Foundation contractors who underpin houses and set micropiles or anchors in cellars, factories and back yards need a drilling rig that reaches the hole through a gateway or a factory door. Large rigs don't get in, and hand-held drills can't turn or pull the rods. What is wanted is a tracked compact drilling rig, worked by radio. It takes oil, air and current from a power pack that stays outside, so there is no exhaust in the room.

The rig must drill upright under a low ceiling. Where there is height, it must lift longer casing. Anchors call for inclined and level holes, ahead and to both sides. Mud, cement water and rough handling are daily conditions. Everyone near the rods must be able to stop the machine, and it must not restart by itself. A small maker will build it and keep it in repair with ordinary workshop equipment.

| Subject | Target or limit |
|---|---|
| Volume | 25 a year |
| Build cost | below €90,000, without power pack |
| Moving through a site | at most 950 wide, 2,400 high, 3,200 long (mm) |
| Mass | within a 3.2 t hoist |
| Travel | at least 2.5 km/h |
| Spindle torque | 4,800 Nm, at about 40 rpm |
| Pull on the rods | at least 35 kN |
| Hanging drill string | 400 kg |
| Rods | 1 m long, 76 or 89 mm, thread Rd 50 x 1/6, 65 mm engaged |
| Low ceiling | 2.8 m, including setting up |
| Total lift of the drill head | at least 1.7 m |
| Hole direction | vertical to level, ahead and to both sides |
| Supply | oil 80 L/min at 210 bar; flushing air 25 bar; 24 V, 25 A |

The designer's answer:

**1. What the loads are**

I size for 39 kN of pull, a little above the 35 kN asked. The spindle stands 482 mm ahead of the mast's foot joint, so the pull bends that joint with 39 x 0.482 = 18.8 kNm. The other cases are 4,800 Nm at the rods, and 400 kg hanging from the head with the mast in any position.

At 25 a year, patterns and press tools don't pay. The cost aim therefore settles the construction: cut S355 plate, sawn tube and turned bar, welded. One cylinder design serves five bores, and slew and mast rotation share one type of bought drive.

**2. A lift of 1.7 m, in a rig that fits under a 2.8 m ceiling**

A one-piece mast with the travel I want would be 2,165 + 850 = 3,015 mm long, which is too high. I split it. The upper mast is 2,165 long and rises 850 along the front of a lower mast, which itself slides 500 in a cradle so that its foot can meet the ground.

The feed needs 1,000 mm for a rod and 65 for its thread; I give it 1,080. A direct cylinder would be about 2,320 long when extended, longer than the upper mast. A 90/50 cylinder of 540 stroke with two leaf chains doubles the travel and stays inside.

- Feed: 6,362 mm² x 17.5 N/mm² / 2 = 55.7 kN in the chain. With friction, 39 kN at the spindle is estimated to need 49.
- Telescope: a 70 bore at 200 bar pushes 77 kN, against an estimated 64.
- Slide: the 60/40 cylinder lifts with 1,570 mm² x 20 = 31 kN. Mast, head and string weigh about 12.

Cast-iron guide bars grip the ground edges of the mast plates, and shims line them up after welding. At the foot, 10 mm doublers inside the 10 mm walls take the 18.8 kNm; the stress in them and in the foot plate's welds is still to be worked out.

**3. Narrow to travel, wide to work**

Fixed tracks at 760 overall would pass the gate but stand poorly. Each track frame moves out 195 mm, to 1,150 overall. Its two 80 mm box beams run in sleeves with 1 mm a side. The beams of the two frames are staggered by 100 mm and pass each other.

Four swing-out arms carry 80/50 jacks. I allow 30 kN on one jack at 1,400 mm reach:

- Arm tube 160 x 80 x 8, where the hub's plates end: 30 kN x 1.25 m / 130 cm³ = 288 MPa. S355 yields at only 1.23 times that, so the tube is S460, for 1.6.
- Hinge bushes, 143 mm apart: 42 kNm / 0.143 m / (50 x 50 mm²) = 117 MPa, on bronze good for 150.

In upright holes the rods' pull doesn't go through the jacks. A ring under the clamp stands on the ground and closes the force there. Slanting or level, 39 kN can tip the 27 kN rig: to bear there too, the ring needs wedge blocks against a wall and a braced prop over ground, since at 45° it hangs 0.85 m up with the mast slid right down. Both are still to be sized.

**4. Pointing the mast**

| Axis | Needs | Has |
|---|---|---|
| Tilt, 5° forward to 90° back | about 12 kNm (estimate) | 120/50 cylinder at 120 bar: 112 kN pull x 137 mm = 15.3 kNm at the worst end |
| Mast rotation, ±90° | 11 to 14 kNm (estimate) | motor 700 Nm x 62 x 0.35 = 15.2 kNm; gearing rating open |
| Slew, ±90° | less on level ground | the same drive |

A worm drive holds its position without a brake, which a plain gear ring wouldn't. The tilt cylinder's ring and both trunnions are cut from one piece, so the trunnions don't hang on welds of their own; the ring is welded to the barrel.

**5. Turning and gripping the rods**

One motor on the same gears would have to give 1,600 Nm. Two 315 cm³ motors of 880 Nm, with 17-tooth pinions on a 51-tooth wheel, give 2 x 880 x 51/17 = 5,280 Nm. On 76 L/min they turn the spindle at 40 rpm. Switched in series they give 80 rpm and half the torque. With 18 teeth on 50 it would be 4,890 Nm, and losses exceed those 2% to spare. Whether 10% covers the losses in gears, valves and hoses is to be tested.

The hollow 42CrMo4 spindle runs in two taper roller bearings. A hexagon drives the rod adapter both ways, and three dog screws take the pull.

Two rams push V jaws from both sides, so both draw clear of the rod. At 95 kN, with an assumed grip of 0.6, the four dies hold a 76 rod against 5.0 kNm and an 89 rod against 5.9. At 5,280 Nm a 76 rod would slip, so the head's port relief is set to give 4,800.

**6. Mud, hoses and stopping**

Track rollers, idlers and chain sheaves have sealed bearings. The mast's greased guides lie open to cement water and still need scrapers. Hoses run in wrapped loops: one from hood to cradle, one on to the carriage, and others under the turret. No two oil or air couplings at the rear accept each other's hose.

The radio works all 16 valve sections. Stop button, trip wire and radio stop act on a two-channel safety relay. It cuts the valve coils and dumps the oil until someone presses reset. The wire hangs only on the mast's right, so a stop for everyone near the rods is missed: the left needs one too, both in reach from the front and outside the hose loops. The arms to carry them there, clear of the moving head and within 950 when folded, are still to be laid out.

**7. Making**

- Plates: laser or plasma cut, drilled in jigs, welded; mast rails ground after welding.
- Hood: 2 and 3 mm DC01, cut and bent.
- Cylinders: sawn tube with turned caps and collars, butt-welded, then honed; chromed rods.
- Gears: 16MnCr5, hobbed, hardened and ground.
- Head housing and cover: reamed together for four dowels and kept as a pair.
- Sheaves: C45 with induction-hardened treads, since the chain links' edges press on them.
- Bought: tracks, travel drives, rollers, tensioners, slew drives, motors, valves, bearings, chains, controller.
- Workshop: sawing, turning, drilling and welding suit a small maker; plate cutting, honing, gears, hardening and grinding 2.2 m rails don't, so shops for these must be found.

**8. Assembly and service**

1. Weld and paint the frames; press in bushes.
2. Build and test the cylinders.
3. Slide the track frames into the bed; fit the tracks.
4. Hang arms and jacks.
5. Add slew drive, turret, tilt cylinder, rotator and cradle.
6. Fit the lower mast, then the upper mast with its feed pack.
7. Add the carriage, pin the chains to it and tighten them; add head and clamp.
8. Fit hood, valves and wiring; lay hoses, flush, and test every stop.

The wash pipe comes out without opening the gearbox. The chain anchors take up 40 and 65 mm, each more than a pair of links, which can then be removed.

**9. Check against the brief**

| Target | Verdict |
|---|---|
| Volume | suits the processes chosen; drilling jigs, but no moulds or press tools |
| Cost | not costed, so open until parts and labour are priced; it decided welded plate, the common cylinder design and the shared slew drive |
| Width 950 | met only with the jack hoses strapped to their arms (straps not drawn yet): 860 over the folded arms' feet and pins |
| Height 2,400 | met: 2,123 over the clamp's gate, mast folded |
| Length 3,200 | met: about 2,820, jacks folded and pushed in, mast slid up |
| 3.2 t hoist | about 2,750 kg expected; to be weighed |
| 2.5 km/h | met: 54 rpm on a 137.5 mm pitch radius is 2.8 km/h; 2 x 1,800 Nm then takes 61 of the 80 L/min at 200 bar, before losses |
| 4,800 Nm at 40 rpm | 5,280 before losses, 10% to spare; torque after losses, and holding it on a 76 rod, are to be tested |
| 35 kN pull | sized for 39, friction to be tested; slanting or level, missed until the ring has its wedge blocks and prop |
| 400 kg string | to be tested, for stability and rotation |
| 1 m rods | met: 1,080 feed against 1,065 |
| 2.8 m ceiling | met: 2,355 upright; the mast's corner passes 2,540 while it is raised with the head run down and the mast first slid down 270; still slid up, 2,784 |
| Lift 1.7 m | met: 1,080 + 850 = 1,930 |
| Hole directions | ranges met; rotation under load to be tested |
| Supply | met: couplings for 250 bar, valves for 80 L/min, air fittings for 25 bar, about 12 A of 25 |

Weak spots I accept or must settle:

- The slew drive's gearing may be good for only 8 to 9.5 kNm. I get the supplier's rating before ordering and take the next size if it falls short.
- The chain breaks at 196 kN, only 3.5 times its greatest pull. If it breaks then, the stuck rods hold the head. Hoisting asks for 5 times what hangs: head and string weigh under 12 kN, and 196 / 12 = 16. The chain's maker still has to state its endurance at 55.7 kN.
- The ground ring presses with 39 kN / 20,000 mm² = 2 MPa, so soft ground needs a plate under it, yet to be sized.
- With the mast upright, the tracks limit slewing to about 30°. Nothing stops it there: the controller needs a tilt sensor to block it.
- Encoders, not solid stops, end slew and rotation. If one fails, hoses tear, so both axes need solid stops. At 0.22 m from the axis a stop takes 15.2 / 0.22 = 69 kN, and its dog must swing through 180° clear of the worm housing; their place and size are still to be worked out.

Missing from the model so far:

- holding up release: trip wires, wedge blocks, prop, stops, tilt sensor, guide scrapers, ground plate, hose straps

design.py (build123d, millimetres) builds the pieces and their assembly, and ends with product, the parts list, where each made piece names the folder of its shop programs. Its other words: bodies: what moves as one, the first standing still; joins: how the copies of a body hold; joints: a tree, each at 0 in the pose drawn; stops: copies that meet at the end of a range; loops: pins that close a linkage; couples: gears, screws, belts and cables; cables: drawn only; order: each copy with the way it comes from, and how far; show: about six seconds of the product at work; yearly: how many are made in a year; spec: the ratings, loads, sizes and flows of such a product; drives: what moves each axis; tools: tool points with their payload; tolerances: datums, sizes and fits that matter, by piece. Part 1 of 7:

FILE: design.py
"""Tracked compact drilling rig, standing on its jacks with the tracks widened and the mast upright."""
import math
from collections import namedtuple
from functools import cache
from itertools import groupby

from build123d import *


SIDES = (-1, 1)  # right-hand (near) and left-hand side
PLAY = 0.5  # of sliding guides and between lugs
PITCH = {3: 0.5, 4: 0.7, 6: 1, 8: 1.25, 10: 1.5, 12: 1.75, 13.157: 1.337, 16: 2, 16.662: 1.337, 20: 2.5, 20.955: 1.814, 33.249: 2.309, 36: 3}
CLEAR = {3: 3.4, 4: 4.5, 6: 6.6, 8: 9, 10: 11, 12: 13.5, 16: 17.5, 20: 22}
G_QUARTER, G_3_8, G_HALF, G_ONE = 13.157, 16.662, 20.955, 33.249  # ISO 228 G1/4, G3/8, G1/2 and G1
PIN, SMALL_PIN, PIN_FIT = 40, 25, 0.06
BUSH_OD, BUSH_LENGTH, BUSH_FLANGE, BUSH_PLAY, BUSH_PRESS = 48, 25, 5, 0.08, 0.05  # ISO 4379; pressed in, it leaves 0.05 of play on a chromed pin
ROLLER_BEARING, SHEAVE_W, FORK_IN, FORK_CHEEK = 68, 76, 38.5, 20  # a pair of SL04 5008 PP in each sheave and idler
RING_GROOVE, RING_GROOVE_Z, WHEEL_HUB, RING_ROOM = 65.8, (32.3, 35), 32.5, 88  # a circlip in each bearing's outer groove holds the wheel's hub
SEAT_PRESS = 0.03  # bearing seats are N7
LUG_T, WASHER_T = 12, 4
EDGE_BREAK = 0.4  # on the cut edges of plates and panels that a hand meets; it is not modelled

# Tracks: rubber track 250 x 72 x 51
WHEELBASE, AXLE_Z, GAUGE, WIDEN = 1404, 258, 450, 195
TRACK_W, LINKS, SPROCKET_TEETH = 250, 51, 12
TRACK_IN, TRACK_LINE, TRACK_OUT, TREAD, GUIDE_LUG = 128, 137.5, 153, 19, 22
SPROCKET_X, IDLER_X, SPROCKET_T, HUB_D = -WHEELBASE / 2, WHEELBASE / 2, 25, 160
FRAME_IN, FRAME_T, FRAME_BOTTOM, FRAME_TOP, FRAME_REAR, FRAME_FRONT = 85, 10, 178, 344, -520, 796
INNER_BOTTOM = FRAME_BOTTOM - 10
ROLLER_X, ROLLER_D = (-412, -163, 163, 412), 125
ROLLER_Z = AXLE_Z - TRACK_IN + ROLLER_D / 2
COVER_X, COVER_Z, COVER_SCREWS = -173, 297, 100
MUD_WINDOW, MUD_HOLE, MUD_HOLES = (64, 56), 22, ((560, 297), (600, 248), (650, 220))
DRIVE_PCD, SPROCKET_PCD = 164, 186
DRIVE_T, DRIVE_R, DRIVE_PILOT, DRIVE_SEAT, DRIVE_ROOT = 40, 108, 129.9, 130, FRAME_REAR - LUG_T  # the travel drive's plate
YOKE_X, YOKE_T, YOKE_H, YOKE_SHOE, YOKE_SHOE_X = 535, 20, 70, (25, 40), 750
SEAT_X, SEAT_T, SPRING_Z, SPRING_R, NIPPLE_X, IDLER_RAIL = 235, 20, 265, 41.5, 465, (45, 15)
DRIVE_RIB_X, DRIVE_RIB_Z = -640, 83  # from the axle
BEAM, BEAM_Z, BEAM_LENGTH = 80, 299, 665
SLEEVE, SLEEVE_WALL, SLEEVE_LENGTH = 90, 4, 300  # 1 of play a side, so that both welded beams of a frame slide at once
BEAM_ROOM, BEAM_LEAD = 5, 4  # round a beam that passes into the other frame, and its lead-in; play and welding put it 4 out of line
BEAM_X = {-1: (-470, 20), 1: (-370, 120)}  # staggered, so that they pass each other
WIDEN_X, WIDEN_LUG = {-1: -75, 1: -270}, 35

# Chassis
BED_Y, PLATE = 120, 10
HALF, BOTTOM, DECK_Z, REAR, STEP_X, NOSE_X, NOSE_Z, NOSE_T = 200, 563, 757, -1335, 308, 734, 655, 25
CROSS_T, CROSS_REAR, CROSS_FRONT, CROSS_Y = 20, -480, 65, 375
RIB_X, JACK_PORT_X, JACK_PORT_Z = (-279, -207, -135), (-243, -171, -99), (610, 652)  # rear jack, front jack, spare
HOOD_RAIL, BED_RAIL, BED_RAIL_Z, TIE_X, TIE_Z = 40, 60, 465, 322, 530
LATCH_X, LATCH_W, LATCH_DROP = 690, 22, 600
LATCH_SCREWS = [(LATCH_X + s * 18, LATCH_DROP) for s in SIDES]
COUPLINGS, SOCKET = ((-120, 700), (-40, 700), (120, 700)), (40, 700)  # pressure, return and air; 24 V
DRAIN, SENSING = (-80, 630), (80, 630)  # couplings for leak oil and the pump's load signal
UPPER_HOSE_WAY, LOWER_HOSE_WAY = (-1240, -1100), (-640, -540)

# Outriggers, in the arm's frame: x along it from the hinge
HINGE_X, HINGE_Y, SWING, SWING_MAX = (-390, -25), 330, 50, 90
ARM_Z, ARM_H, ARM_W, ARM_WALL, ARM_END, HUB_R, HUB_NECK = 660, 160, 80, 8, 930, 48, 76
HINGE_PIN, HINGE_BUSH_OD, HINGE_BUSH_LENGTH, HUB_BORE = 50, 58, 45, 54  # ISO 4379 bushes in a hub of hollow bar
INNER_H, INNER_W, INNER_LENGTH, REACH_PIN_X, REACH_STEP = 140, 60, 760, 773, 110
REACH, REACH_MAX = (1290, 1180), 1400  # hinge to jack, rear and front
TAIL, TAIL_R, LOCK_D, LOCK_LIFT, SWING_STOP = 75, 28, 30, 250, (65, 37)  # the stop screws stand beside the tail
COPE_X, REACH_HOLE, REACH_STOP_X, REACH_SLOT, BUTTON_HOLE, BUTTON_X = 30, 28, 585, 13, 15, (868, -820)  # wear buttons in the arm and on the beam
FLANGE_Z, FLANGE_H, FLANGE_W, JACK_PLATE_T, ARM_FLANGE_T, JACK_TOP = 670, 256, 196, 15, 20, 1075
JACK_BOLTS = [(y, FLANGE_Z + z) for y in (-77, 77) for z in (-103, 0, 103)]
VALVE_SCREWS, FOOT_D, FOOT_H, STUD_TOP = ((0, -30), (0, 30)), 200, 63, 110
BALL_Z, BALL_D, BALL_BORE, BALL_W, SOCKET_D, SOCKET_W, FOOT_TILT = 45, 53, 35, 35, 62, 22, 16  # spherical plain bearing GE 35 FO
SOCKET_GROOVE, SOCKET_GROOVE_W, SOCKET_CLIP_T = 65, 2.15, 2  # for a circlip DIN 472 62 x 2

# Cylinders: five bores, all built alike
TUBE_OD, TUBE_WALL = {60: 78, 70: 90, 80: 100, 90: 110, 120: 140}, {60: 5, 70: 5, 80: 10, 90: 10, 120: 10}
ROD_D, ROD_LEAD = {60: 40, 70: 40, 80: 50, 90: 50, 120: 50}, (0.45, 3)  # the rods are too long for the lathe: their lead-in is ground, and the seals go on over a fitting cone
CAP, JACK_CAP, SPIGOT, PISTON, PILOT, COLLAR, GLAND_FLANGE = 36, 65, 5, 45, 8, 60, 10
BEVEL, ROOT_FACE = 8, 2  # caps and collars are bevelled for a butt weld through the whole wall
CAP_PORT, COLLAR_PORT, THREAD_FROM, ROD_SEAL_Z, WIPER_Z, GLAND_RING_Z, PISTON_SEAL_Z = 16, 14, 40, 46, 61, 27, 20
PORT = dict.fromkeys(TUBE_OD, (G_QUARTER, 11.8, 24)) | {90: (G_3_8, 15, 28)}  # ISO 1179: thread, core, spot face
SPOT_DEPTH, PORT_DEPTH, WEAR_W, WEAR_T = 2, 12, 6, 2.5
EYE_NECK, EYE_W, EYE_D, EYE_SHANK = {25: 50, 40: 65}, {25: 20, 40: 28}, {25: 64, 40: 92}, {25: (20, 21), 40: (36, 40)}
PISTON_RING = (21, 2.5)  # seals the piston to its rod
GLAND_FIT, GLAND_GROOVE, BACK_UP_T = 0.1, (4, 2.3), 1.4  # a gland's play; its O-ring's room, wide and deep; the back-up ring behind that
KINDS = {"Jack": (80, 450, 10), "Feed": (90, 540, 4), "Clamp": (80, 100, 4), "Tilt": (120, 350, 4),  # bore, stroke, rod that stays out
         "Widening": (60, WIDEN, 9), "Slide": (60, 500, 4), "Telescope": (70, 850, 4)}
VALVE_PAD, HOLDING_SCREWS = (25, 20), (105, 195)  # on the tilt barrel, from its cap's port

# Turret and mast, in the turret's frame: x from the slew axis
SLEW_X, SLEW, SLEW_CLOCK = 520, 6, -60
DRIVE_H, WORM_Y, WORM_Z, WORM_END, WORM_RATIO, HUB_PCD, RING_PCD = 110, 200, 55, 205, 62, 160, 250
HUB_BOLTS, HUB_CLOCK = 12, 15
MOTOR_BOLTS, MOTOR_PILOT, MOTOR_SHAFT = 106.4, 82.55, 32  # SAE A two-bolt flange
BASE_Z, BASE_T, CHEEK_Y, CHEEK_T = NOSE_Z + NOSE_T + DRIVE_H, 40, 185, 30
TRUNNION, PIVOT, ROD_PIN, TILT_NOSE = (-190, 1010), (130, 887), (315, 1050), 100
PIVOT_BOSS = (PIN + 1, 84, 5)  # bore, outside, thick
CAP_D, CAP_T, CAP_HUB, CAP_IN, YOKE_HALF = 190, 20, 90, 105, 92
CAP_SCREWS = [(78 * math.cos(math.radians(a + b)), 78 * math.sin(math.radians(a + b))) for a in (60, 180, 300) for b in (-24, 0, 24)]
BRACKET_T, FACE_X, FACE_T, ROTATOR_Z = 25, 365, 25, 1000
TRUNNION_STUB, TRUNNION_L = 50, 33
EYE_REACH, EYE_HOLE, BRACKET_EYE, MAST_EYE = 95, 58, (320, 950), (680, 438)  # for the mast's hoses
BRACKET_HOLDS = [(186, 866), (186, 905), (160, 940)]
TILT_SHIM = PIN, 50, 1  # DIN 988, inside each cheek; picked from 0.2 to 2 to leave the welded bracket 0.5 to 1 of end play
BRACKET_Y = CHEEK_Y - TILT_SHIM[2] - PLAY - BUSH_FLANGE  # outer face
CRADLE_X, CRADLE_T, CRADLE_BAR, CRADLE_BOTTOM, CRADLE_NECK, CRADLE_TOP = FACE_X + FACE_T + DRIVE_H, 20, 25, 260, 1775, 1880
CRADLE_BAR_W, GUIDE_PLAY = 30, 0.3  # a side; it keeps the spindle within 2 of the clamp's axis
GUIDE_L, GUIDE_T, GUIDE_IN, GUIDE_OUT, GUIDE_LIP, GUIDE_SCREW_Y = 200, 45, 122, 167, 14, 151
GUIDE_SCREWS, RAIL_Y, RAIL_T = (25, 75, 125, 175), 140.5, 12
GUIDE_SHIM, GUIDE_FLARE, RAIL_SKIM, RAIL_LAND = 1, (2.5, 10), 0.2, 21  # the rails' edges are ground on both faces after welding
GUIDE_FACE, GROOVE_X, GROOVE_W = GUIDE_SHIM + GUIDE_T, GUIDE_LIP + PLAY + RAIL_T / 2, RAIL_T - 2 * RAIL_SKIM + 2 * GUIDE_PLAY
CRADLE_FACE, CRADLE_GUIDES = CRADLE_X + CRADLE_T + CRADLE_BAR, (260, 700, 1270)
LOWER_BACK, LOWER_FACE, LOWER_Y, LOWER_BOTTOM, LOWER_TOP = CRADLE_FACE + GUIDE_LIP + PLAY, 690, 112, 15, 1485
LOWER_GUIDES, PAD_T, RIB_STEPS, FRONT_T, LOWER_RAIL = (195, 480, 990, 1285), 20, (45, 100, 155), 8, 55
RAM_X, RAM_Y, SLIDE_PIN_Z, TOP_PIN_Z, TELESCOPE_PIN_Z, LIFT_PIN_Z, KEEPER_X = 620, 45, 815, 1845, 411, 2371, 562
FRONT_RIB, FRONT_RIB_Y, FOOT_BOSS, FOOT_BOSS_AT = (12, 85, 4), (60, 104), (CLEAR[12], 50, 4), (662, 45)
FOOT_SLOPE, FOOT_WINDOW = (70, 660), (640, 110, 40, 80)  # a side's lower edge falls from this height at the back to this x
DOUBLER_T, DOUBLER_TOP, DOUBLER_HOLE = 10, 260, 18  # inside both walls, where the clamp's moment enters the mast
STEADY_Z, STEADY_SCREWS = 1357, (RAM_X - 18, RAM_X + 18)
TRIP_X, TRIP_Y, SWITCH_SCREWS, TRIP_EYE_Z, LEAD_HOLE = 615, -140, (1050, 1100), 175, (660, 1244)
UPPER_BACK, UPPER_FRONT, UPPER_Y, UPPER_T, UPPER_BOTTOM, UPPER_TOP = LOWER_FACE + GUIDE_LIP + PLAY, 890, 110, 8, 1040, 3205
WAY_X, WAY, END_FLANGE, END_SCREW_X, END_SCREW_Y, END_SCREW_Z, CLIP_Z = 840, 30, 10, (757, 815), 72, 18, 2227
WALL_Z = UPPER_BOTTOM + END_FLANGE, UPPER_TOP - END_FLANGE  # the end caps bear on the ends of the sides and the front
END_Z = WALL_Z[0] + END_SCREW_Z, WALL_Z[1] - END_SCREW_Z
END_SPIGOT, END_TROUGH, END_LEAD, END_ROOM, END_SHIM = 30, 15, 3, 5, 2
FEED, FEED_X, FEED_PIN_Z, SHEAVE_X, SHEAVE_Z = 1080, 800, 2958, 818, (1162, 3083)
CHAIN_T, CHAIN_W, CHAIN_GROOVE, CHAIN_PIN, BLOCK_R, SHEAVE_R = 18, 57.6, 61, 7.94, 66, 84  # leaf chain ISO 4347 LH1288, 196 kN
COMB, COMB_SLOT, COMB_DEPTH, COMB_PIN = (-20, -6.7, 6.7, 20), 6.8, 24, 10  # for the four pairs of an inner link
BLOCK_SIZE, BLOCK_SCREWS = (22, 70, 85), [(y, z) for y in (-20, 20) for z in (42, 68)]
BLOCK_Z = 2427, 2902  # of their ends: the chains have 105 and 181 pitches
FORK_T, FORK_DROP = 25, (100, 253)  # hoist and crowd sheave lie in line with the rod
FORK_RAIL, FORK_RAIL_X, FORK_RAIL_Z = 16, 827, (1410, 2080)
SHOE_W, SHOE_T, SHOE_L, SHOE_GROOVE, SHOE_FLARE = 40, 36, 70, 10, (3, 10)
SHOE_SCREWS, SHOE_HOLE, SHOE_SINK, SHOE_SEAT, SHOE_COLLAR = (-18, 18), 11.5, 15, 16, 1.5
ANCHOR_Z, ANCHOR_H, ANCHOR_W, ANCHOR_BOLT, ANCHOR_COMB, LOCK_NUT, STOP_T = (1286, 2902), 30, 40, (95, 120), 30, 8, 25
TAKE_UP = (40, 65)  # together 1.9 percent of the chains; each is more than the 38.1 of a pair of links, which then comes out
FEED_HOSE, FEED_HOSE_X, HOSE_WINDOW_Z, CLIP_W, CLIP_T = 20, 786, 1294, 25, 20
CARRIAGE_X, CARRIAGE_T, CARRIAGE_Y, CARRIAGE_Z, GIB_T = 915, 20, 145.5, (2400, 2925), 12
BACK_BOLTS, FRONT_BOLTS, GIB_SCREWS, HANGER_SCREWS = (2472, 2815), (2446, 2647, 2840), (2430, 2560, 2760, 2895), (2535, 2685, 2745)
BAR_NIPPLES, WELD_RELIEF = (2545, 2635, 2715, 2780), 6
BACK_BAR_X, FRONT_BAR_X = WAY_X - PLAY - WAY / 2, WAY_X + WAY + PLAY + WAY / 2
BULKHEAD_T, LOW_BULKHEAD_Z, TOP_BULKHEAD_Z = 12, 1518, 2594
LOW_UNIONS = [(578, -285), (475, -262), (475, -316), (525, -265), (525, -315)]  # flushing, two for oil, two for leak oil
TOP_UNIONS = [(945, -232), (1055, -220), (1055, -274), (1005, -222), (1005, -272)]
LARGE_UNION, OIL_UNION, SMALL_UNION = (42, 55, 125), (30, 41, 90), (20, 27, 85)  # thread, flats, reach
UNION_SIZES = [LARGE_UNION, OIL_UNION, OIL_UNION, SMALL_UNION, SMALL_UNION]
LOW_EDGE_Y, TOP_EDGE = -358, ((876, -255), (985, -300))

# Rotary head: x from the spindle
SPINDLE_X, HEAD_Z, HEAD_H, HEAD_FLOOR, HEAD_COVER, SHELF_T = 1180, 2565, 100, 25, 25, 25
HEAD_PLAN = [(-160, -195, 12), (70, -195, 20), (128, -110, 20), (128, 110, 20), (70, 195, 20), (-160, 195, 12)]
MODULE, WHEEL_TEETH, PINION_TEETH, GEAR_Z, GEAR_W, BACKLASH = 4, 51, 17, 2597, 60, 0.25
PINION_Y = MODULE * (WHEEL_TEETH + PINION_TEETH) / 2
JOURNAL, BEARING_OD, BEARING_W, WHEEL_SEAT, SEAL_PCD, SEAL_CAP_T = 65, 100, 23, 70, 132, 18  # taper roller bearing 32013
SHIM, GREASE_X = 0.5, 96  # the shim is picked for 0.05 of end play
COVER_Z0, HEAD_TOP = HEAD_Z + HEAD_H, HEAD_Z + HEAD_H + HEAD_COVER
HEAD_SCREWS = [(x, s * y) for x, y in ((-142, 60), (-100, 176), (60, 177), (108, 85)) for s in SIDES]
DOWEL, DOWELS = 8, [(x, s * y) for x, y in ((-130, 110), (80, 130)) for s in SIDES]  # reamed through cover and housing together, which then stay a pair
DOWEL_PILOT, DOWEL_SEAT = 7.8, 30  # the pilot runs right through the housing, for a drift, and is reamed this deep
SHELF_BOLTS = [(x, s * 160) for x in (-135, -70) for s in SIDES]
HEAD_VALVE_T, HEAD_VALVE_SCREWS, ADAPTER_TOP, ADAPTER_END, SWIVEL_TOP = 36, ((-50, 2615), (50, 2615)), 2545, 2326, 2955

# Clamp
FOOT_X, FOOT_T, CLAMP_WALL, CLAMP_Z, CLAMP_IN, CLAMP_Y, CLAMP_END, CLAMP_HOLE = LOWER_FACE + FRONT_T, 25, 20, 98, 65, 217, 1305, 230
CLAMP_X, CLAMP_TOP = FOOT_X + FOOT_T + CLAMP_WALL, CLAMP_Z + CLAMP_IN + PLATE
CLAMP_BOLTS = [(s * y, CLAMP_Z + z) for s in SIDES for y, z in ((138, -48), (138, 48))]
JAW_T, JAW_W, JAW_BACK, JAW_V, JAW_GUIDE_Y, JAW_THREAD, JAW_HOLDS = 50, 280, 40, 33, 118, 22, [(22, s * 95) for s in SIDES]
VEE, DIE_AT, DIE_W, DIE_T, DIE_PROUD, DIE_PITCH, DIE_SCREW, DIE_R = 30, 34, 40, 12, 3, 4, 2.5, 6
JAW_WALL_X, JAW_WALL_T, GROUND_RING_D, GROUND_RING_T = 970, 15, 280, 15
GATE_X, GATE_Y, GATE_BACK, GATE_FRONT, GATE_EYE, NOSE_FRONT, NOSE_D, NOSE_W, NOSE_H, NOSE_R = 1350, 185, 1332, 1412, 76, 1452, 136, 180, 120, 5
GATE_BEVEL = JAW_T / 2 - ROOT_FACE  # on both faces of an arm, for a butt weld right through
GATE_BORE, GATE_WALL, GATE_PISTON, GATE_STROKE = 80, 14, 32, 50  # the second ram, in the gate's nose
GATE_THREAD, GATE_RELIEF, GATE_MOUTH, GATE_CONE, GATE_MOUTH_LEAD = 85, 88, 95, (2, 5), (1, 4)  # M85x2 for its gland; lead-ins for piston seal and O-ring
GATE_RELIEF_Z, GATE_THREAD_Z, GATE_SHOULDER_Z, GATE_RING_Z, GATE_ROD_SEAL_Z = 98, 105, 123, 127, 118  # from the nose's front
GATE_PORTS = ((0, 13, 60), (-42, (GATE_RELIEF_Z + GATE_THREAD_Z) / 2, 40))  # place and depth
GATE_WAY = 6, 50  # drilled on from the rod side's port into the relief, which no seal touches
GATE_KNOBS = [(GATE_X - 38, s * (GATE_Y + 12)) for s in SIDES]
GUIDE_PLATE_T, GUIDE_BORE, HANDLES = 12, 215, [(1212, s * 188) for s in SIDES]
GUIDE_BOLTS, RING_SCREW_PCD = [(x, s * y) for x, y in ((1020, 65), (1020, 188), (1148, 188)) for s in SIDES], 260
CLAMP_VALVE_SCREWS, CLAMP_HOSE_X = ((815, 58), (855, 58)), (775, 812)

# Hood
HOOD_FRONT, HOOD_REAR, COWL_REAR, HOOD_Z, SHEET, SKIN, BEND_R = -440, -1280, -1390, DECK_Z + CROSS_T + HOOD_RAIL, 3, 2, 6
HOOD_Y, SILL_Z, EAVE_Z, ROOF_Y, ROOF_Z, SILL_R, COWL_Z = 378, 905, 1255, 135, 1366, 60, 934
PANEL_X, PANEL_L, PANEL_SCREWS, DOOR_Z, DOOR_SCREW_Z, LID_SCREW_Z, RIDGE_Y = -878, 800, 766, (888, 1218), (925, 1195), 1234, 60
HOOP_W, ROOF_SCREW_Y, BEACON_X, KNOB_X, CLINCH = 70, 100, -1108, -460, 8.7
LID_WINDOW_X, LID_WINDOW = -305, (80, 190)
AERIAL_X, WALL_HOLES = -1337, ((-91, 1250), (91, 1250), (250, 1190))
AERIAL_WAY = (60, 1300)
BANKS, BANK_FEET, VALVE_PLATE_T = ((-830, -170), (-830, 170)), [(x, y) for x in (-205, 205) for y in (-50, 50)], 10
VALVE_SLOT, TRAVEL_WAY, BUNDLE_WINDOW = (-810, 0, 500, 96, 25), (-1095, 243), (130, 120, 50)
FILTER, BOX, CONTROLLER, RECEIVER = (-1175, 250), (-220, 1000), (-170, 1190), (120, 1190)
SCREEN, STOP_BUTTON, RESET_BUTTON, SAFETY_RELAY = (0, 1020), (220, 1060), (220, 990), (130, 925)
BOARD, BOARD_HOLES = (130, 90), [(x, y) for x in (-59, 59) for y in (-39, 39)]
TERMINALS, TERMINAL_ROW, TERMINAL_PITCH, ENTRY_Z = (-47, -29, -12, 4, 25, 42), 36, 5.08, 20
OILER, MANIFOLD_X, MANIFOLD_Y, MANIFOLD_Z, BUNDLE_WAY, AIR_WAY = (58, 1110), 48, (-40, 170), 990, (-215, 965), (343, 1150)

X, Y, Z = Vector(1, 0, 0), Vector(0, 1, 0), Vector(0, 0, 1)
UP, DOWN = (Align.CENTER, Align.CENTER, Align.MIN), (Align.CENTER, Align.CENTER, Align.MAX)
CUT = Mode.SUBTRACT


# ---------------------------------------------------------------- sketch and feature helpers
def aim(point, way, across=None):
    """The place at point whose z runs along way, and whose x runs across."""
    return Location(Plane(origin=point, z_dir=way, x_dir=across))


def circle(pcd, count, start=0.0, centre=(0, 0)):
    turns = [math.radians(start + 360 * k / count) for k in range(count)]
    return [(centre[0] + pcd / 2 * math.cos(a), centre[1] + pcd / 2 * math.sin(a)) for a in turns]


def outline(*corners, mode=Mode.ADD):
    """A closed outline. A corner's third number is its radius or, if negative, its chamfer."""
    points, runs = [Vector(c[0], c[1]) for c in corners], []
    for k, corner in enumerate(corners):
        here, size = points[k], corner[2] if len(corner) > 2 else 0
        back, on = (points[k - 1] - here).normalized(), (points[(k + 1) % len(points)] - here).normalized()
        half = math.radians(back.get_angle(on)) / 2
        leg = size / math.tan(half) if size > 0 else -size
        crown = [here + (back + on).normalized() * (size / math.sin(half) - size)] if size > 0 else []
        runs.append([here + back * leg, *crown, here + on * leg])
    edges = []
    for run, after in zip(runs, runs[1:] + runs[:1]):
        edges += [Edge.make_three_point_arc(*part) if len(part) == 3 else Edge.make_line(*part)
                  for part in (run, [run[-1], after[0]]) if (part[0] - part[-1]).length > 1e-6]
    add(Face(Wire(edges)), mode=mode)


def rect(x0, x1, y0, y1, r=0, mode=Mode.ADD):
    outline((x0, y0, r), (x1, y0, r), (x1, y1, r), (x0, y1, r), mode=mode)


def window(x, y, w, h, r=None):
    """A cut-out about x, y, with round ends unless r is given."""
    rect(x - w / 2, x + w / 2, y - h / 2, y + h / 2, min(w, h) / 2 if r is None else r, CUT)


def discs(d, *points, mode=Mode.ADD):
    with Locations(*points):
        Circle(d / 2, mode=mode)


def holes(d, *points):
    discs(d, *points, mode=CUT)


def tube(w, h, wall, r):
    RectangleRounded(w, h, r)
    RectangleRounded(w - 2 * wall, h - 2 * wall, r - wall, mode=CUT)


def strip(points, t):
    """The section of a bent sheet: points (u, v, inner radius) run clockwise along its outer face."""
    line = [Vector(p[0], p[1]) for p in points]
    inward = [(b - a).normalized().cross(Z) for a, b in zip(line, line[1:])]
    inner = [p + (m + n) * (t / (1 + m.dot(n))) for p, m, n in zip(line, inward[:1] + inward, inward + inward[-1:])]
    radii = [p[2] if len(p) > 2 else 0 for p in points]
    outline(*[(p.X, p.Y, r and r + t) for p, r in zip(line, radii)], *[(p.X, p.Y, r) for p, r in zip(inner, radii)][::-1])


def drilled(d, depth, *places):
    with Locations(*places):
        Cylinder(d / 2, depth, align=DOWN, mode=CUT)


def tapped(d, depth, *places):
    """Blind threads, with the core drilled three pitches deeper."""
    drilled(d, depth, *places)
    drilled(round(d - PITCH[d], 1), depth + 3 * PITCH[d], *places)


def countersunk(d, depth, *places):
    """For ISO 10642 heads."""
    drilled(CLEAR[d], depth, *places)
    with Locations(*places):
        Cone(CLEAR[d] / 2, 1.12 * d, 1.12 * d - CLEAR[d] / 2, align=DOWN, mode=CUT)


def grease_way(depth, *places):
    """M6 for a nipple, with its core drilled right through."""
    drilled(6, 8, *places)
    drilled(5, depth, *places)


def block(x0, x1, y0, y1, z0, z1, mode=Mode.ADD):
    with Locations(((x0 + x1) / 2, (y0 + y1) / 2, (z0 + z1) / 2)):
        Box(x1 - x0, y1 - y0, z1 - z0, mode=mode)


def boss(d, length, *places):
    with Locations(*places):
        Cylinder(d / 2, length, align=UP)


def hexagon(flats, length, *places, mode=Mode.ADD):
    for place in places:
        corners = [Vector(*p) for p in circle(flats / math.cos(math.radians(30)), 6)]
        add(Solid.extrude(Face(Wire.make_polygon(corners)), Z * length).moved(place), mode=mode)


def involute(teeth):
    """A spur gear's outline, 20 degrees, with a tooth on the x axis."""
    pitch, angle = MODULE * teeth / 2, math.radians(20)
    base, root, tip = pitch * math.cos(angle), pitch - 1.25 * MODULE, pitch + MODULE
    roll = lambda r: math.tan(math.acos(min(base / r, 1))) - math.acos(min(base / r, 1))
    half = lambda r: (math.pi * MODULE - BACKLASH) / 4 / pitch + roll(pitch) - roll(r)
    at = lambda r, a: Vector(r * math.cos(a), r * math.sin(a))
    start, edges = max(base, root), []
    foot = half(root) + 1.5 / root * (base > root)  # the hob leaves a fillet
    radii = [start + (tip - start) * (k / 5) ** 1.5 for k in range(6)]
    for k in range(teeth):
        mid, step = 2 * math.pi * k / teeth, 2 * math.pi / teeth
        for s in SIDES:
            edges.append(Edge.make_spline([at(r, mid + s * half(r)) for r in radii]))
            if start > root:
                edges.append(Edge.make_line(at(root + 2.2, mid + s * half(root)), at(start, mid + s * half(start))))
                edges.append(Edge.make_three_point_arc(at(root + 2.2, mid + s * half(root)), at(root + 0.7, mid + s * (half(root) + 0.45 / root)), at(root, mid + s * foot)))
        edges.append(Edge.make_three_point_arc(at(tip, mid - half(tip)), at(tip, mid), at(tip, mid + half(tip))))
        edges.append(Edge.make_three_point_arc(at(root, mid + foot), at(root, mid + step / 2), at(root, mid + step - foot)))
    add(Face(Wire(edges)))


# ---------------------------------------------------------------- standard parts
HEADS = {"ISO4762": {6: (10, 6, 5), 8: (13, 8, 6), 10: (16, 10, 8), 12: (18, 12, 10), 16: (24, 16, 14), 20: (30, 20, 17), 4: (7, 4, 3), 3: (5.5, 3, 2.5)},
         "ISO7380": {6: (10.5, 3.3, 4), 8: (14, 4.4, 5), 10: (17.5, 5.5, 6)}, "ISO10642": {8: (17.9, 4.96, 5), 12: (26.9, 7.44, 8)},
         "ISO4017": {10: (16, 6.4, 0), 16: (24, 10, 0), 20: (30, 12.5, 0)}}  # across, high, key


@cache
def make_screw(name):
    standard, size = name.split(" M")
    d, length = map(int, size.split("x"))
    across, high, key = HEADS[standard][d]
    head = {"ISO4762": [(across / 2, 0), (across / 2, high, -d / 12), (0, high)], "ISO4017": [(0, 0)],
            "ISO7380": [(across / 2, 0), (across / 2, high / 5), (across * 0.4, high * 0.65), (key * 0.62, high), (0, high)],
            "ISO10642": [(across / 2, 0), (0, 0)]}[standard]
    with BuildPart() as screw:
        with BuildSketch(Plane.XZ):
            outline((0, -length), (d / 2, -length), (d / 2, -high * (standard == "ISO10642")), *head)
        revolve(axis=Axis.Z)
        if key:
            hexagon(key, high / 2, Pos(0, 0, -high / 2 if standard == "ISO10642" else high / 2), mode=CUT)
        else:
            hexagon(across, high, Pos())
    return screw.part


@cache
def make_stud(d, length):
    with BuildPart() as stud:
        Cylinder(d / 2, length, align=DOWN)
    return stud.part


@cache
def make_nut(d, flats, high):
    with BuildPart() as nut:
        with BuildSketch():
            RegularPolygon(flats / 2, 6, major_radius=False)
            holes(d, (0, 0))
        extrude(amount=high)
    return nut.part


@cache
def make_ring(bore, outside, high):
    """Washers, seals and plain rings."""
    with BuildPart() as ring:
        with BuildSketch():
            Circle(outside / 2)
            holes(bore, (0, 0))
        extrude(amount=high)
    return ring.part


@cache
def make_circlip(groove, wide, thick):
    """As it sits in its groove: wide is positive on a shaft (DIN 471) and negative in a bore (DIN 472)."""
    r, lug = groove / 2, 1.25 * wide
    with BuildPart() as clip:
        with BuildSketch():
            inner, outer = sorted((r, r + wide))
            Circle(outer)
            holes(2 * inner, (0, 0))
            eyes = circle(2 * r + lug, 1, 15) + circle(2 * r + lug, 1, -15)
            discs(abs(lug) - 0.2, *eyes)
            holes(2.5, *eyes)
            outline((0, 0), circle(4 * r, 1, -8)[0], circle(4 * r, 1, 8)[0], mode=CUT)
        extrude(amount=thick)
    return clip.part


@cache
def make_u_ring(d):
    """For a rod of d; its lips point down, to the pressure."""
    with BuildPart() as ring:
        with BuildSketch(Plane.XZ):
            r = d / 2
            outline((r - 0.65, 0), (r + 0.8, 0), (r + 1.7, 2.8), (r + 2.6, 0), (r + 4, 0), (r + 4, 5.4), (r - 0.65, 5.4))
        revolve(axis=Axis.Z)
    return ring.part


@cache
def make_wiper(d):
    """ISO 6195 type A; its lip points up, to the dirt."""
    with BuildPart() as ring:
        with BuildSketch(Plane.XZ):
            r = d / 2
            outline((r + 0.5, 0), (r + 4, 0), (r + 4, 5), (r + 2.3, 5), (r + 0.6, 9), (r - 0.4, 9), (r + 0.5, 5))
        revolve(axis=Axis.Z)
    return ring.part


@cache
def make_piston_seal(bore):
    """A compact seal, 10 wide from z = 0, between its two guide rings."""
    r = bore / 2
    with BuildPart() as seal:
        with BuildSketch(Plane.XZ):
            half = [(r + 0.9, 4.8), (r - 0.02, 4.8), (r - 0.02, 4.8 + WEAR_W), (r - WEAR_T, 4.8 + WEAR_W), (r - WEAR_T, 4.8), (r - 5.05, 4.8)]
            outline(*[(x, 5 + z) for x, z in half], *[(x, 5 - z) for x, z in half[::-1]])
        revolve(axis=Axis.Z)
    return seal.part


@cache
def make_o_ring(bore, cord):
    with BuildPart() as ring:
        Torus((bore + cord) / 2, cord / 2)
    return ring.part


@cache
def make_back_up_ring(bore):
    """It shuts the gap behind a gland's O-ring, whose middle is z = 0."""
    wide, deep = GLAND_GROOVE
    with BuildPart() as ring:
        with BuildSketch(Plane.XY.offset(wide / 2)):
            Circle(bore / 2)
            holes(bore - GLAND_FIT - 2 * deep, (0, 0))
        extrude(amount=BACK_UP_T)
    return ring.part


@cache
def make_rod_end(bore, weld_on=False):
    """Bought, with its spherical plain bearing. The pin runs along y; the shoulder is at z = 0."""
    thread, length = EYE_SHANK[bore]
    with BuildPart() as eye:
        with BuildSketch(Plane.XZ):
            outline((-bore * 0.7, 0), (bore * 0.7, 0), (bore * 0.9, EYE_NECK[bore]), (-bore * 0.9, EYE_NECK[bore]))
            discs(EYE_D[bore], (0, EYE_NECK[bore]))
            holes(bore, (0, EYE_NECK[bore]))
        extrude(amount=EYE_W[bore] / 2, both=True)
        if not weld_on:
            Cylinder(thread / 2, length, align=DOWN)
        if thread > EYE_W[bore]:
            Cylinder(thread / 2 + 6, 8, align=UP)
    return eye.part


@cache
def make_clinch_nut():
    with BuildPart() as nut:
        with BuildSketch(Plane.XZ):
            outline((3, -0.9), (CLINCH / 2, -0.9), (CLINCH / 2, 0), (5.5, 0), (5.5, 4), (3, 4))
        revolve(axis=Axis.Z)
    return nut.part


@cache
def make_dog_screw():
    with BuildPart() as screw:
        with BuildSketch(Plane.XZ):
            outline((0, -35), (6, -35), (6, -27), (8, -27, -1), (8, 0, -1), (0, 0))
        revolve(axis=Axis.Z)
        hexagon(8, 6.4, Pos(0, 0, -6.4), mode=CUT)
    return screw.part


@cache
def make_banjo(thread=G_QUARTER, ring=22, flats=17):
    """With its hollow bolt and two bonded seals."""
    with BuildPart() as banjo:
        Cylinder(thread / 2, 7, align=DOWN)
        Cylinder(ring / 2, ring - 3, align=UP)
        hexagon(flats, 5, Pos(0, 0, ring - 3))
    return banjo.part


@cache
def make_wall_union():
    """It is screwed right through the chassis side, and takes a hose at each end."""
    with BuildPart() as union:
        Cylinder(G_QUARTER / 2, PLATE + 16, align=DOWN)
        hexagon(19, 7, Pos())
        Cylinder(7, 24, align=UP)
    return union.part


@cache
def make_motor_elbow():
    """A banjo elbow: only its hollow bolt turns, by a socket from above."""
    with BuildPart() as elbow:
        Cylinder(G_HALF / 2, 12, align=DOWN)
        Cylinder(15, 36, align=UP)
        hexagon(22, 8, Pos(0, 0, 36))
        boss(20, 58, aim((0, 0, 24), X))
        boss(24, 34, aim((24, 0, 24), X))
    return elbow.part


@cache
def make_union(thread, flats, reach):
    """A bulkhead union with the nuts and ferrules of both hoses; its collar bears on z = 0."""
    with BuildPart() as union:
        with BuildSketch(Plane.XZ):
            outline((0, -reach - BULKHEAD_T), (thread / 2 - 1, -reach - BULKHEAD_T, -2), (thread / 2 - 1, -reach * 0.6), (thread / 2 - 4, -reach * 0.6), (thread / 2 - 4, -reach * 0.5),
                    (thread / 2, -reach * 0.5), (thread / 2, 0), (thread / 2 - 4, 0), (thread / 2 - 4, reach / 2), (thread / 2, reach / 2), (thread / 2, reach, -2), (0, reach))
        revolve(axis=Axis.Z)
        hexagon(flats, thread * 0.35, Pos())
        hexagon(flats - 4, thread * 0.7, Pos(0, 0, thread * 0.55))
    return union.part


@cache
def make_stud_fitting(thread, length, body, high):
    """Couplings, sockets, buttons and lamps that sit in a wall: thread below z = 0, body above."""
    with BuildPart() as fitting:
        with BuildSketch(Plane.XZ):
            outline((0, -length), (thread / 2, -length), (thread / 2, 0), (body * 0.42, 0), (body * 0.42, high * 0.45), (body / 2, high * 0.45), (body / 2, high, body / 8), (0, high))
        revolve(axis=Axis.Z)
    return fitting.part


# ---------------------------------------------------------------- pins and bushes
@cache
def make_bush(pin, outside, length):
    bore, seat, rim = (pin + BUSH_PLAY) / 2, (outside + BUSH_PRESS) / 2, outside / 2 + BUSH_FLANGE
    with BuildPart() as bush:
        with BuildSketch(Plane.XZ):
            outline((bore, -length, -0.5), (seat, -length, -1), (seat, 0), (rim, 0), (rim, BUSH_FLANGE), (bore, BUSH_FLANGE, -0.5))
        revolve(axis=Axis.Z)
    return bush.part


@cache
def make_roller_bearing(outer):
    """Two sealed full-complement bearings side by side: the outer rings with their rollers, or the inner rings."""
    end, seat, floor, (near, far) = SHEAVE_W / 2, ROLLER_BEARING / 2, RING_GROOVE / 2, RING_GROOVE_Z
    groove = [(seat, far), (floor, far), (floor, near), (seat, near)]
    half = [(25.05, end - 3.05), (27.05, end - 3.05), (27.05, end - 1), (seat, end - 1, -0.5), *groove] if outer else [(PIN / 2, end, -0.5), (27, end), (27, end - 3), (25, end - 3)]
    with BuildPart() as bearing:
        with BuildSketch(Plane.XZ):
            outline(*half, *[(p[0], -p[1], *p[2:]) for p in half[::-1]])
        revolve(axis=Axis.Z)
    return bearing.part


@cache
def make_headed_pin(d, grip):
    with BuildPart() as pin:
        with BuildSketch(Plane.XZ):
            outline((0, -grip - PLAY), ((d - PIN_FIT) / 2, -grip - PLAY, -1), ((d - PIN_FIT) / 2, 0), (d / 2 + 6, 0), (d / 2 + 6, 6, -1), (0, 6))
        revolve(axis=Axis.Z)
        tapped(10, 20, aim((0, 0, -grip - PLAY), -Z))
    return pin.part


@cache
def make_long_pin(d, grip):
    with BuildPart() as pin:
        Cylinder((d - PIN_FIT) / 2, grip + PLAY)
        tapped(10, 20, *[aim((0, 0, s * (grip + PLAY) / 2), s * Z) for s in SIDES])
    return pin.part


@cache
def make_lug(stand_off, foot=(-32, 32)):
    """For a 25 pin at the origin, on a wall at x = -stand_off, where it spans foot."""
    with BuildPart() as lug:
        with BuildSketch():
            outline((-stand_off, foot[0]), (30, -32, 30), (30, 32, 30), (-stand_off, foot[1]))
            holes(SMALL_PIN, (0, 0))
        extrude(amount=LUG_T / 2, both=True)
    return lug.part


# ---------------------------------------------------------------- cylinders: z from the cap's outer face toward the rod, ports toward x
def tube_length(kind):
    return SPIGOT + KINDS[kind][1] + PISTON


def rod_length(kind):
    return PILOT + KINDS[kind][1] + COLLAR + GLAND_FLANGE + KINDS[kind][2]


@cache
def make_barrel(kind):
    bore = KINDS[kind][0]
    with BuildPart() as barrel:
        with BuildSketch():
            Circle(bore / 2 + TUBE_WALL[bore])
            holes(bore, (0, 0))
        extrude(amount=tube_length(kind) - BEVEL)
    return barrel.part


@cache
def make_rod(kind):
    r, length = (ROD_D[KINDS[kind][0]] - PIN_FIT) / 2, rod_length(kind)
    with BuildPart() as rod:
        with BuildSketch(Plane.XZ):
            outline((0, 0), (r, 0), (r, length - ROD_LEAD[1]), (r - ROD_LEAD[0], length), (0, length))
        revolve(axis=Axis.Z)
        tapped(20, 34, aim((0, 0, 0), -Z))
        tapped(*((EYE_SHANK[40][0], 45) if kind == "Tilt" else (20, 35)), Pos(0, 0, length))
    return rod.part


def port_place(bore, z):
    """On the spot face of a port."""
    return aim((TUBE_OD[bore] / 2 - SPOT_DEPTH, 0, z), X, Y)


def port_depth(bore, rod_side):
    return (TUBE_OD[bore] - bore) / 2 + (1 if rod_side else 12)


def cut_port(bore, z, rod_side):
    thread, core, spot = PORT[bore]
    drilled(spot, SPOT_DEPTH, port_place(bore, z) * Pos(0, 0, SPOT_DEPTH))
    drilled(thread, port_depth(bore, True) if rod_side else PORT_DEPTH, port_place(bore, z))
    drilled(core, port_depth(bore, rod_side), port_place(bore, z))


def seal_groove(bore, r, z):
    """The corners of a piston's groove for its compact seal, rising from z."""
    wear, floor = bore / 2 - WEAR_T, bore / 2 - 5.05
    return [(r, z - WEAR_W), (wear, z - WEAR_W), (wear, z), (floor, z), (floor, z + 10), (wear, z + 10), (wear, z + 10 + WEAR_W), (r, z + 10 + WEAR_W)]


def ring_groove(land, z):
    """The corners of a gland's groove for the O-ring at z, and for its back-up ring on the side away from the oil."""
    wide, deep = GLAND_GROOVE
    low, high = z - wide / 2, z + wide / 2 + BACK_UP_T
    return [(land, low), (land - deep, low), (land - deep, high), (land, high)]


def gland_bore(r, face, wiper, seal):
    """The corners of a gland's bore from its outer face inward, with the grooves for wiper and rod seal."""
    return [(r + 2.5, face), (r + 2.5, wiper + 5), (r + 4, wiper + 5), (r + 4, wiper), (r, wiper), (r, seal + 6), (r + 4, seal + 6), (r + 4, seal), (r, seal)]


@cache
def make_cap(bore, high=CAP):
    r, way = TUBE_OD[bore] / 2, bore / 2 - 8
    with BuildPart() as cap:
        with BuildSketch(Plane.XZ):
            outline((0, 0), (r, 0, -(5 if bore == 120 else 2)), (r, high - BEVEL), (bore / 2 + ROOT_FACE, high), (bore / 2 - 0.15, high), (bore / 2 - 0.15, high + SPIGOT, -1), (0, high + SPIGOT))
        revolve(axis=Axis.Z)
        if high == JACK_CAP:  # the check valve sits on its face and feeds it through the middle
            tapped(8, 18, *[aim((x, y, 0), -Z) for y, x in VALVE_SCREWS])
            drilled(10.5, high + SPIGOT, aim((0, 0, 0), -Z))
        else:
            if bore <= 80:
                tapped(20, 24, aim((0, 0, 0), -Z))
            cut_port(bore, CAP_PORT, False)
            drilled(11 if bore == 90 else 8.5, high + SPIGOT - CAP_PORT, Pos(way, 0, high + SPIGOT))
    return cap.part


@cache
def make_collar(bore):
    """Welded to the barrel on an expanding mandrel, then honed through with it."""
    r, thread = TUBE_OD[bore] / 2, bore / 2 + 2.5
    with BuildPart() as collar:
        with BuildSketch(Plane.XZ):
            outline((bore / 2, -BEVEL), (bore / 2 + ROOT_FACE, -BEVEL), (r, 0), (r, COLLAR, -1), (thread, COLLAR), (thread, THREAD_FROM),
                    (thread - 1, THREAD_FROM), (thread - 1, THREAD_FROM - 4), (bore / 2, THREAD_FROM - 7))
        revolve(axis=Axis.Z)
        cut_port(bore, COLLAR_PORT, True)
    return collar.part

@cache
def make_gland(bore):
    r, rod, thread, land = TUBE_OD[bore] / 2, ROD_D[bore] / 2, bore / 2 + 2.5, (bore - GLAND_FIT) / 2
    with BuildPart() as gland:
        with BuildSketch(Plane.XZ):
            outline((rod, 0, -0.5), (land - 4, 0, -1), (land - 4, 21), (land, 21, -1), *ring_groove(land, GLAND_RING_Z),
                    (land, THREAD_FROM + 2), (thread, THREAD_FROM + 2, -1.5), (thread, COLLAR - 4), (thread - 1.5, COLLAR - 4), (thread - 1.5, COLLAR), (r, COLLAR), (r, COLLAR + GLAND_FLANGE, -2),
                    *gland_bore(rod, COLLAR + GLAND_FLANGE, WIPER_Z, ROD_SEAL_Z))
        revolve(axis=Axis.Z)
        drilled(6.5, 6, *[Pos(0, s * (r - 8), COLLAR + GLAND_FLANGE) for s in SIDES])  # for a pin spanner
    return gland.part


@cache
def make_piston(bore):
    """It runs on the guide rings of its seal, clear of the barrel."""
    r, rod = (bore - PLAY) / 2, ROD_D[bore] / 2
    seat, recess, deep = PISTON - PILOT, PISTON_RING[0] / 2 + PISTON_RING[1] + 0.2, 0.8 * PISTON_RING[1]
    with BuildPart() as piston:
        with BuildSketch(Plane.XZ):
            outline((16, 0), (r, 0, -1), *seal_groove(bore, r, PISTON_SEAL_Z), (r, PISTON, -1),
                    (rod, PISTON, -0.5), (rod, seat), (recess, seat), (recess, seat - deep), (10.5, seat - deep), (10.5, 21), (16, 21))
        revolve(axis=Axis.Z)
    return piston.part


# ---------------------------------------------------------------- track units: y from the track's middle
def track_place(along):
    """A place on the wheels' centre line, TRACK_LINE inside the track's pitch line, from the rear of the sprocket over the top: x runs along the track and z outward."""
    quarter = math.pi * TRACK_LINE / 2
    along = (along + quarter) % (2 * WHEELBASE + 4 * quarter)
    far, along = divmod(along, WHEELBASE + 2 * quarter)
    turn = min(along / TRACK_LINE, math.pi)
    return Rot(0, 180 * far, 0) * Pos(SPROCKET_X + max(along - 2 * quarter, 0), 0, 0) * Rot(0, math.degrees(turn) - 180, 0)


@cache
def make_track():
    step = (2 * WHEELBASE + 2 * math.pi * TRACK_LINE) / LINKS
    with BuildPart() as tread:
        with BuildSketch(Plane.XY.offset(TRACK_OUT - 4)):
            outline((-12, 18), (26, 18), (14, TRACK_W / 2 - 1), (-24, TRACK_W / 2 - 1))
        extrude(amount=TREAD + 4, taper=12)
    with BuildPart() as guide:
        with BuildSketch(Plane.XZ):
            outline((-16, TRACK_IN + 3), (-8, TRACK_IN - GUIDE_LUG), (8, TRACK_IN - GUIDE_LUG), (16, TRACK_IN + 3))
        extrude(amount=10, both=True)
    with BuildPart() as track:
        with BuildSketch(Plane.XZ):
            SlotCenterToCenter(WHEELBASE, 2 * TRACK_OUT)
            SlotCenterToCenter(WHEELBASE, 2 * TRACK_IN, mode=CUT)
        extrude(amount=TRACK_W / 2, both=True)
        treads = [tread.part, mirror(tread.part, Plane.XZ, mode=Mode.PRIVATE)]
        add([treads[k % 2].moved(track_place(k * step / 2)) for k in range(2 * LINKS)]
            + [guide.part.moved(track_place((k + 0.5) * step) * Pos(0, s * 27, 0)) for k in range(LINKS) for s in SIDES])
        with Locations([track_place(k * step) * Pos(0, 0, TRACK_LINE) for k in range(LINKS)]):
            Box(42, SPROCKET_T + 4, 44, mode=CUT)
    return track.part


@cache
def make_outer_plate():
    with BuildPart() as plate:
        with BuildSketch(Plane.XZ):
            outline((FRAME_REAR, FRAME_BOTTOM, 10), (FRAME_FRONT, FRAME_BOTTOM, 70), (FRAME_FRONT, FRAME_TOP + 8, 60), (FRAME_REAR, FRAME_TOP + 8))
            discs(64, *[(x, ROLLER_Z) for x in ROLLER_X])
            holes(CLEAR[20], *[(x, ROLLER_Z) for x in ROLLER_X])
            window(COVER_X, COVER_Z, 70, 48, 12)
            holes(6, *[(COVER_X + s * COVER_SCREWS / 2, COVER_Z) for s in SIDES])
            window(BEAM_X[1][0], BEAM_Z + 4, *MUD_WINDOW, 6)
            holes(MUD_HOLE, *MUD_HOLES)
        extrude(amount=FRAME_T / 2, both=True)
    return plate.part


@cache
def make_inner_plate(side):
    passing = BEAM + 2 * BEAM_ROOM
    with BuildPart() as plate:
        with BuildSketch(Plane.XZ):
            outline((DRIVE_ROOT, INNER_BOTTOM), (FRAME_FRONT - 200, INNER_BOTTOM), (FRAME_FRONT, FRAME_BOTTOM, 70), (FRAME_FRONT, AXLE_Z + DRIVE_R, 80), (DRIVE_ROOT, AXLE_Z + DRIVE_R))
            discs(64, *[(x, ROLLER_Z) for x in ROLLER_X])
            holes(CLEAR[20], *[(x, ROLLER_Z) for x in ROLLER_X])
            for s in SIDES:
                for x in BEAM_X[s]:
                    window(x, BEAM_Z, *[BEAM + 0.1 if s == side else passing] * 2, 12)  # its own beams are welded in, the others pass
                window(WIDEN_X[s] + s * 22, BEAM_Z, 126, passing, 20)
            window(NIPPLE_X, AXLE_Z + 10, 70, 60, 20)  # for the grease gun that tensions the track
        extrude(amount=FRAME_T / 2, both=True)
    return plate.part


@cache
def make_drive_plate():
    """The travel drive is centred in it and bolted to it: 30 kN of track pull gives 120 MPa, 215 at the edges of the bolt holes, and 0.2 degrees of toe."""
    with BuildPart() as plate:
        with BuildSketch(Plane.XZ):
            outline((SPROCKET_X, AXLE_Z - DRIVE_R), (DRIVE_ROOT, INNER_BOTTOM), (DRIVE_ROOT, AXLE_Z + DRIVE_R), (SPROCKET_X, AXLE_Z + DRIVE_R))
            discs(2 * DRIVE_R, (SPROCKET_X, AXLE_Z))
            holes(DRIVE_SEAT, (SPROCKET_X, AXLE_Z))
            holes(CLEAR[12], *circle(DRIVE_PCD, 6, 0, (SPROCKET_X, AXLE_Z)))
        extrude(amount=DRIVE_T / 2, both=True)
    return plate.part


@cache
def make_frame_top():
    with BuildPart() as plate:
        with BuildSketch(Plane.XY.offset(FRAME_TOP)):
            rect(FRAME_REAR, FRAME_FRONT - 60, -FRAME_IN, FRAME_IN)
            rect(YOKE_X + 30, FRAME_FRONT, -45, 45, 15, CUT)
            holes(46, *[(WIDEN_X[s], s * (FRAME_IN - WIDEN_LUG)) for s in SIDES])
        extrude(amount=8)
    return plate.part


@cache
def make_frame_end():
    with BuildPart() as plate:
        with BuildSketch(Plane.YZ.offset(FRAME_REAR)):
            rect(-FRAME_IN, FRAME_IN + FRAME_T, AXLE_Z - FRAME_TOP - 8, FRAME_TOP + 8 - AXLE_Z)
        extrude(amount=-LUG_T)
    return plate.part


@cache
def make_drive_rib():
    """One above and one below the travel drive lead the moment of its plate across the frame's end, into both walls."""
    with BuildPart() as rib:
        with BuildSketch():
            outline((DRIVE_ROOT, -FRAME_IN), (DRIVE_ROOT, FRAME_IN + FRAME_T), (DRIVE_ROOT - 12, FRAME_IN + FRAME_T), (DRIVE_ROOT - 32, -20, 20), (DRIVE_RIB_X, -FRAME_IN + 12), (DRIVE_RIB_X, -FRAME_IN))
        extrude(amount=LUG_T / 2, both=True)
    return rib.part


@cache
def make_bolt_guard():
    with BuildPart() as guard:
        with BuildSketch(Plane.XZ):
            outline((-52, -14), (-30, 33, 26), (30, 33, 26), (52, -14))
            outline((-40, -18), (-22, 24, 18), (22, 24, 18), (40, -18), mode=CUT)
        extrude(amount=4, both=True)
    return guard.part


@cache
def make_access_cover():
    """Over an inspection hole."""
    with BuildPart() as cover:
        with BuildSketch(Plane.XZ):
            RectangleRounded(122, 72, 20)
            holes(CLEAR[6], *[(s * COVER_SCREWS / 2, 0) for s in SIDES])
        extrude(amount=SKIN / 2, both=True)
    return cover.part


@cache
def make_cross_beam():
    """Its free end, toward -y, has a lead-in on all four faces."""
    tip, half = -BEAM_LENGTH / 2, BEAM / 2
    with BuildPart() as beam:
        with BuildSketch(Plane.XZ):
            tube(BEAM, BEAM, 6, 12)
        extrude(amount=BEAM_LENGTH / 2, both=True)
        for plane in (Plane.XY, Plane.ZY):
            with BuildSketch(plane):
                for s in SIDES:
                    outline((s * (half - BEAM_LEAD), tip), (s * half, tip), (s * half, tip + 2 * BEAM_LEAD))
            extrude(amount=half, both=True, mode=CUT)
    return beam.part


@cache
def make_spring_seat():
    with BuildPart() as seat:
        with BuildSketch(Plane.YZ.offset(SEAT_X - SEAT_T)):
            rect(-FRAME_IN, FRAME_IN, AXLE_Z - 26, FRAME_TOP)
            holes(CLEAR[16], (0, SPRING_Z))
        extrude(amount=SEAT_T)
    return seat.part


@cache
def make_idler_rail():
    with BuildPart() as rail:
        with BuildSketch(Plane.YZ.offset(YOKE_X + 25)):
            Rectangle(*IDLER_RAIL)
        extrude(amount=190)
    return rail.part


@cache
def make_yoke_arm():
    with BuildPart() as arm:
        with BuildSketch(Plane.XZ):
            outline((YOKE_X + YOKE_T, AXLE_Z - YOKE_H / 2), (YOKE_SHOE_X + 20, AXLE_Z - YOKE_H / 2, 10), (YOKE_SHOE_X + 20, AXLE_Z + YOKE_H / 2, 10), (YOKE_X + YOKE_T, AXLE_Z + YOKE_H / 2))
            holes(PIN, (IDLER_X, AXLE_Z))
        extrude(amount=FORK_CHEEK / 2, both=True)
    return arm.part


@cache
def make_yoke_back():
    with BuildPart() as back:
        with BuildSketch(Plane.YZ.offset(YOKE_X)):
            rect(PLAY - FRAME_IN, FRAME_IN - PLAY, AXLE_Z - YOKE_H / 2, AXLE_Z + YOKE_H / 2)
            holes(CLEAR[16], (0, SPRING_Z))
        extrude(amount=YOKE_T)
    return back.part


@cache
def make_yoke_shoe():
    """Shoes and yoke back slide on the frame's plates, and take the idler's side load."""
    with BuildPart() as shoe:
        with BuildSketch():
            Rectangle(*YOKE_SHOE)
        extrude(amount=FRAME_IN - PLAY - FORK_IN - FORK_CHEEK)
    return shoe.part


@cache
def make_tensioner():
    """Bought: grease cylinder inside a preloaded recoil spring."""
    length = YOKE_X - SEAT_X
    with BuildPart() as unit:
        with BuildSketch(Plane.XZ):
            coils = [p for z in range(15, 200, 23) for p in ((23, z), (SPRING_R, z, 8), (SPRING_R, z + 19, 8), (23, z + 19))]
            outline((0, 0), (33, 0), (33, 11), (23, 11), *coils, (23, 220), (33, 220), (33, 265), (22, 265), (22, length), (0, length))
        revolve(axis=Axis.Z)
        hexagon(17, 24, aim((31, 0, NIPPLE_X - SEAT_X), X))
        tapped(16, 24, aim((0, 0, 0), -Z), Pos(0, 0, length))
    return unit.part


@cache
def make_idler():
    seat, hub, rim = (ROLLER_BEARING - SEAT_PRESS) / 2, WHEEL_HUB, TRACK_IN - 0.1
    with BuildPart() as idler:
        with BuildSketch(Plane.XZ):
            outline((seat, -hub, -0.5), (48, -hub), (62, -14), (rim, -14, -3), (rim, 14, -3), (62, 14), (48, hub), (seat, hub, -0.5))
        revolve(axis=Axis.Z)
    return idler.part


@cache
def make_sprocket():
    with BuildPart() as sprocket:
        with BuildSketch() as rim:
            Circle(TRACK_IN - 0.1)
            with PolarLocations(0, SPROCKET_TEETH):
                outline((120, -16), (150, -6, 4), (150, 6, 4), (120, 16))
            fillet(rim.vertices().filter_by(lambda v: Vector(v).length < TRACK_IN and abs(v.Y) > 1), 4)
            holes(HUB_D + 2, (0, 0))
            holes(CLEAR[12], *circle(SPROCKET_PCD, 6))
        extrude(amount=SPROCKET_T / 2, both=True)
    return sprocket.part


@cache
def make_travel_motor():
    """The fixed half of the bought travel drive; z points outward."""
    with BuildPart() as motor:
        with BuildSketch(Plane.XZ):
            outline((0, -195), (55, -195, 8), (55, -150), (DRIVE_PILOT / 2, -140), (DRIVE_PILOT / 2, -FRAME_IN), (96, -FRAME_IN), (96, -62), (50, -62), (50, -10), (60, -10), (60, 20), (0, 20))
        revolve(axis=Axis.Z)
        drilled(12, 23, *[aim((x, y, -FRAME_IN), -Z) for x, y in circle(DRIVE_PCD, 6)])
    return motor.part
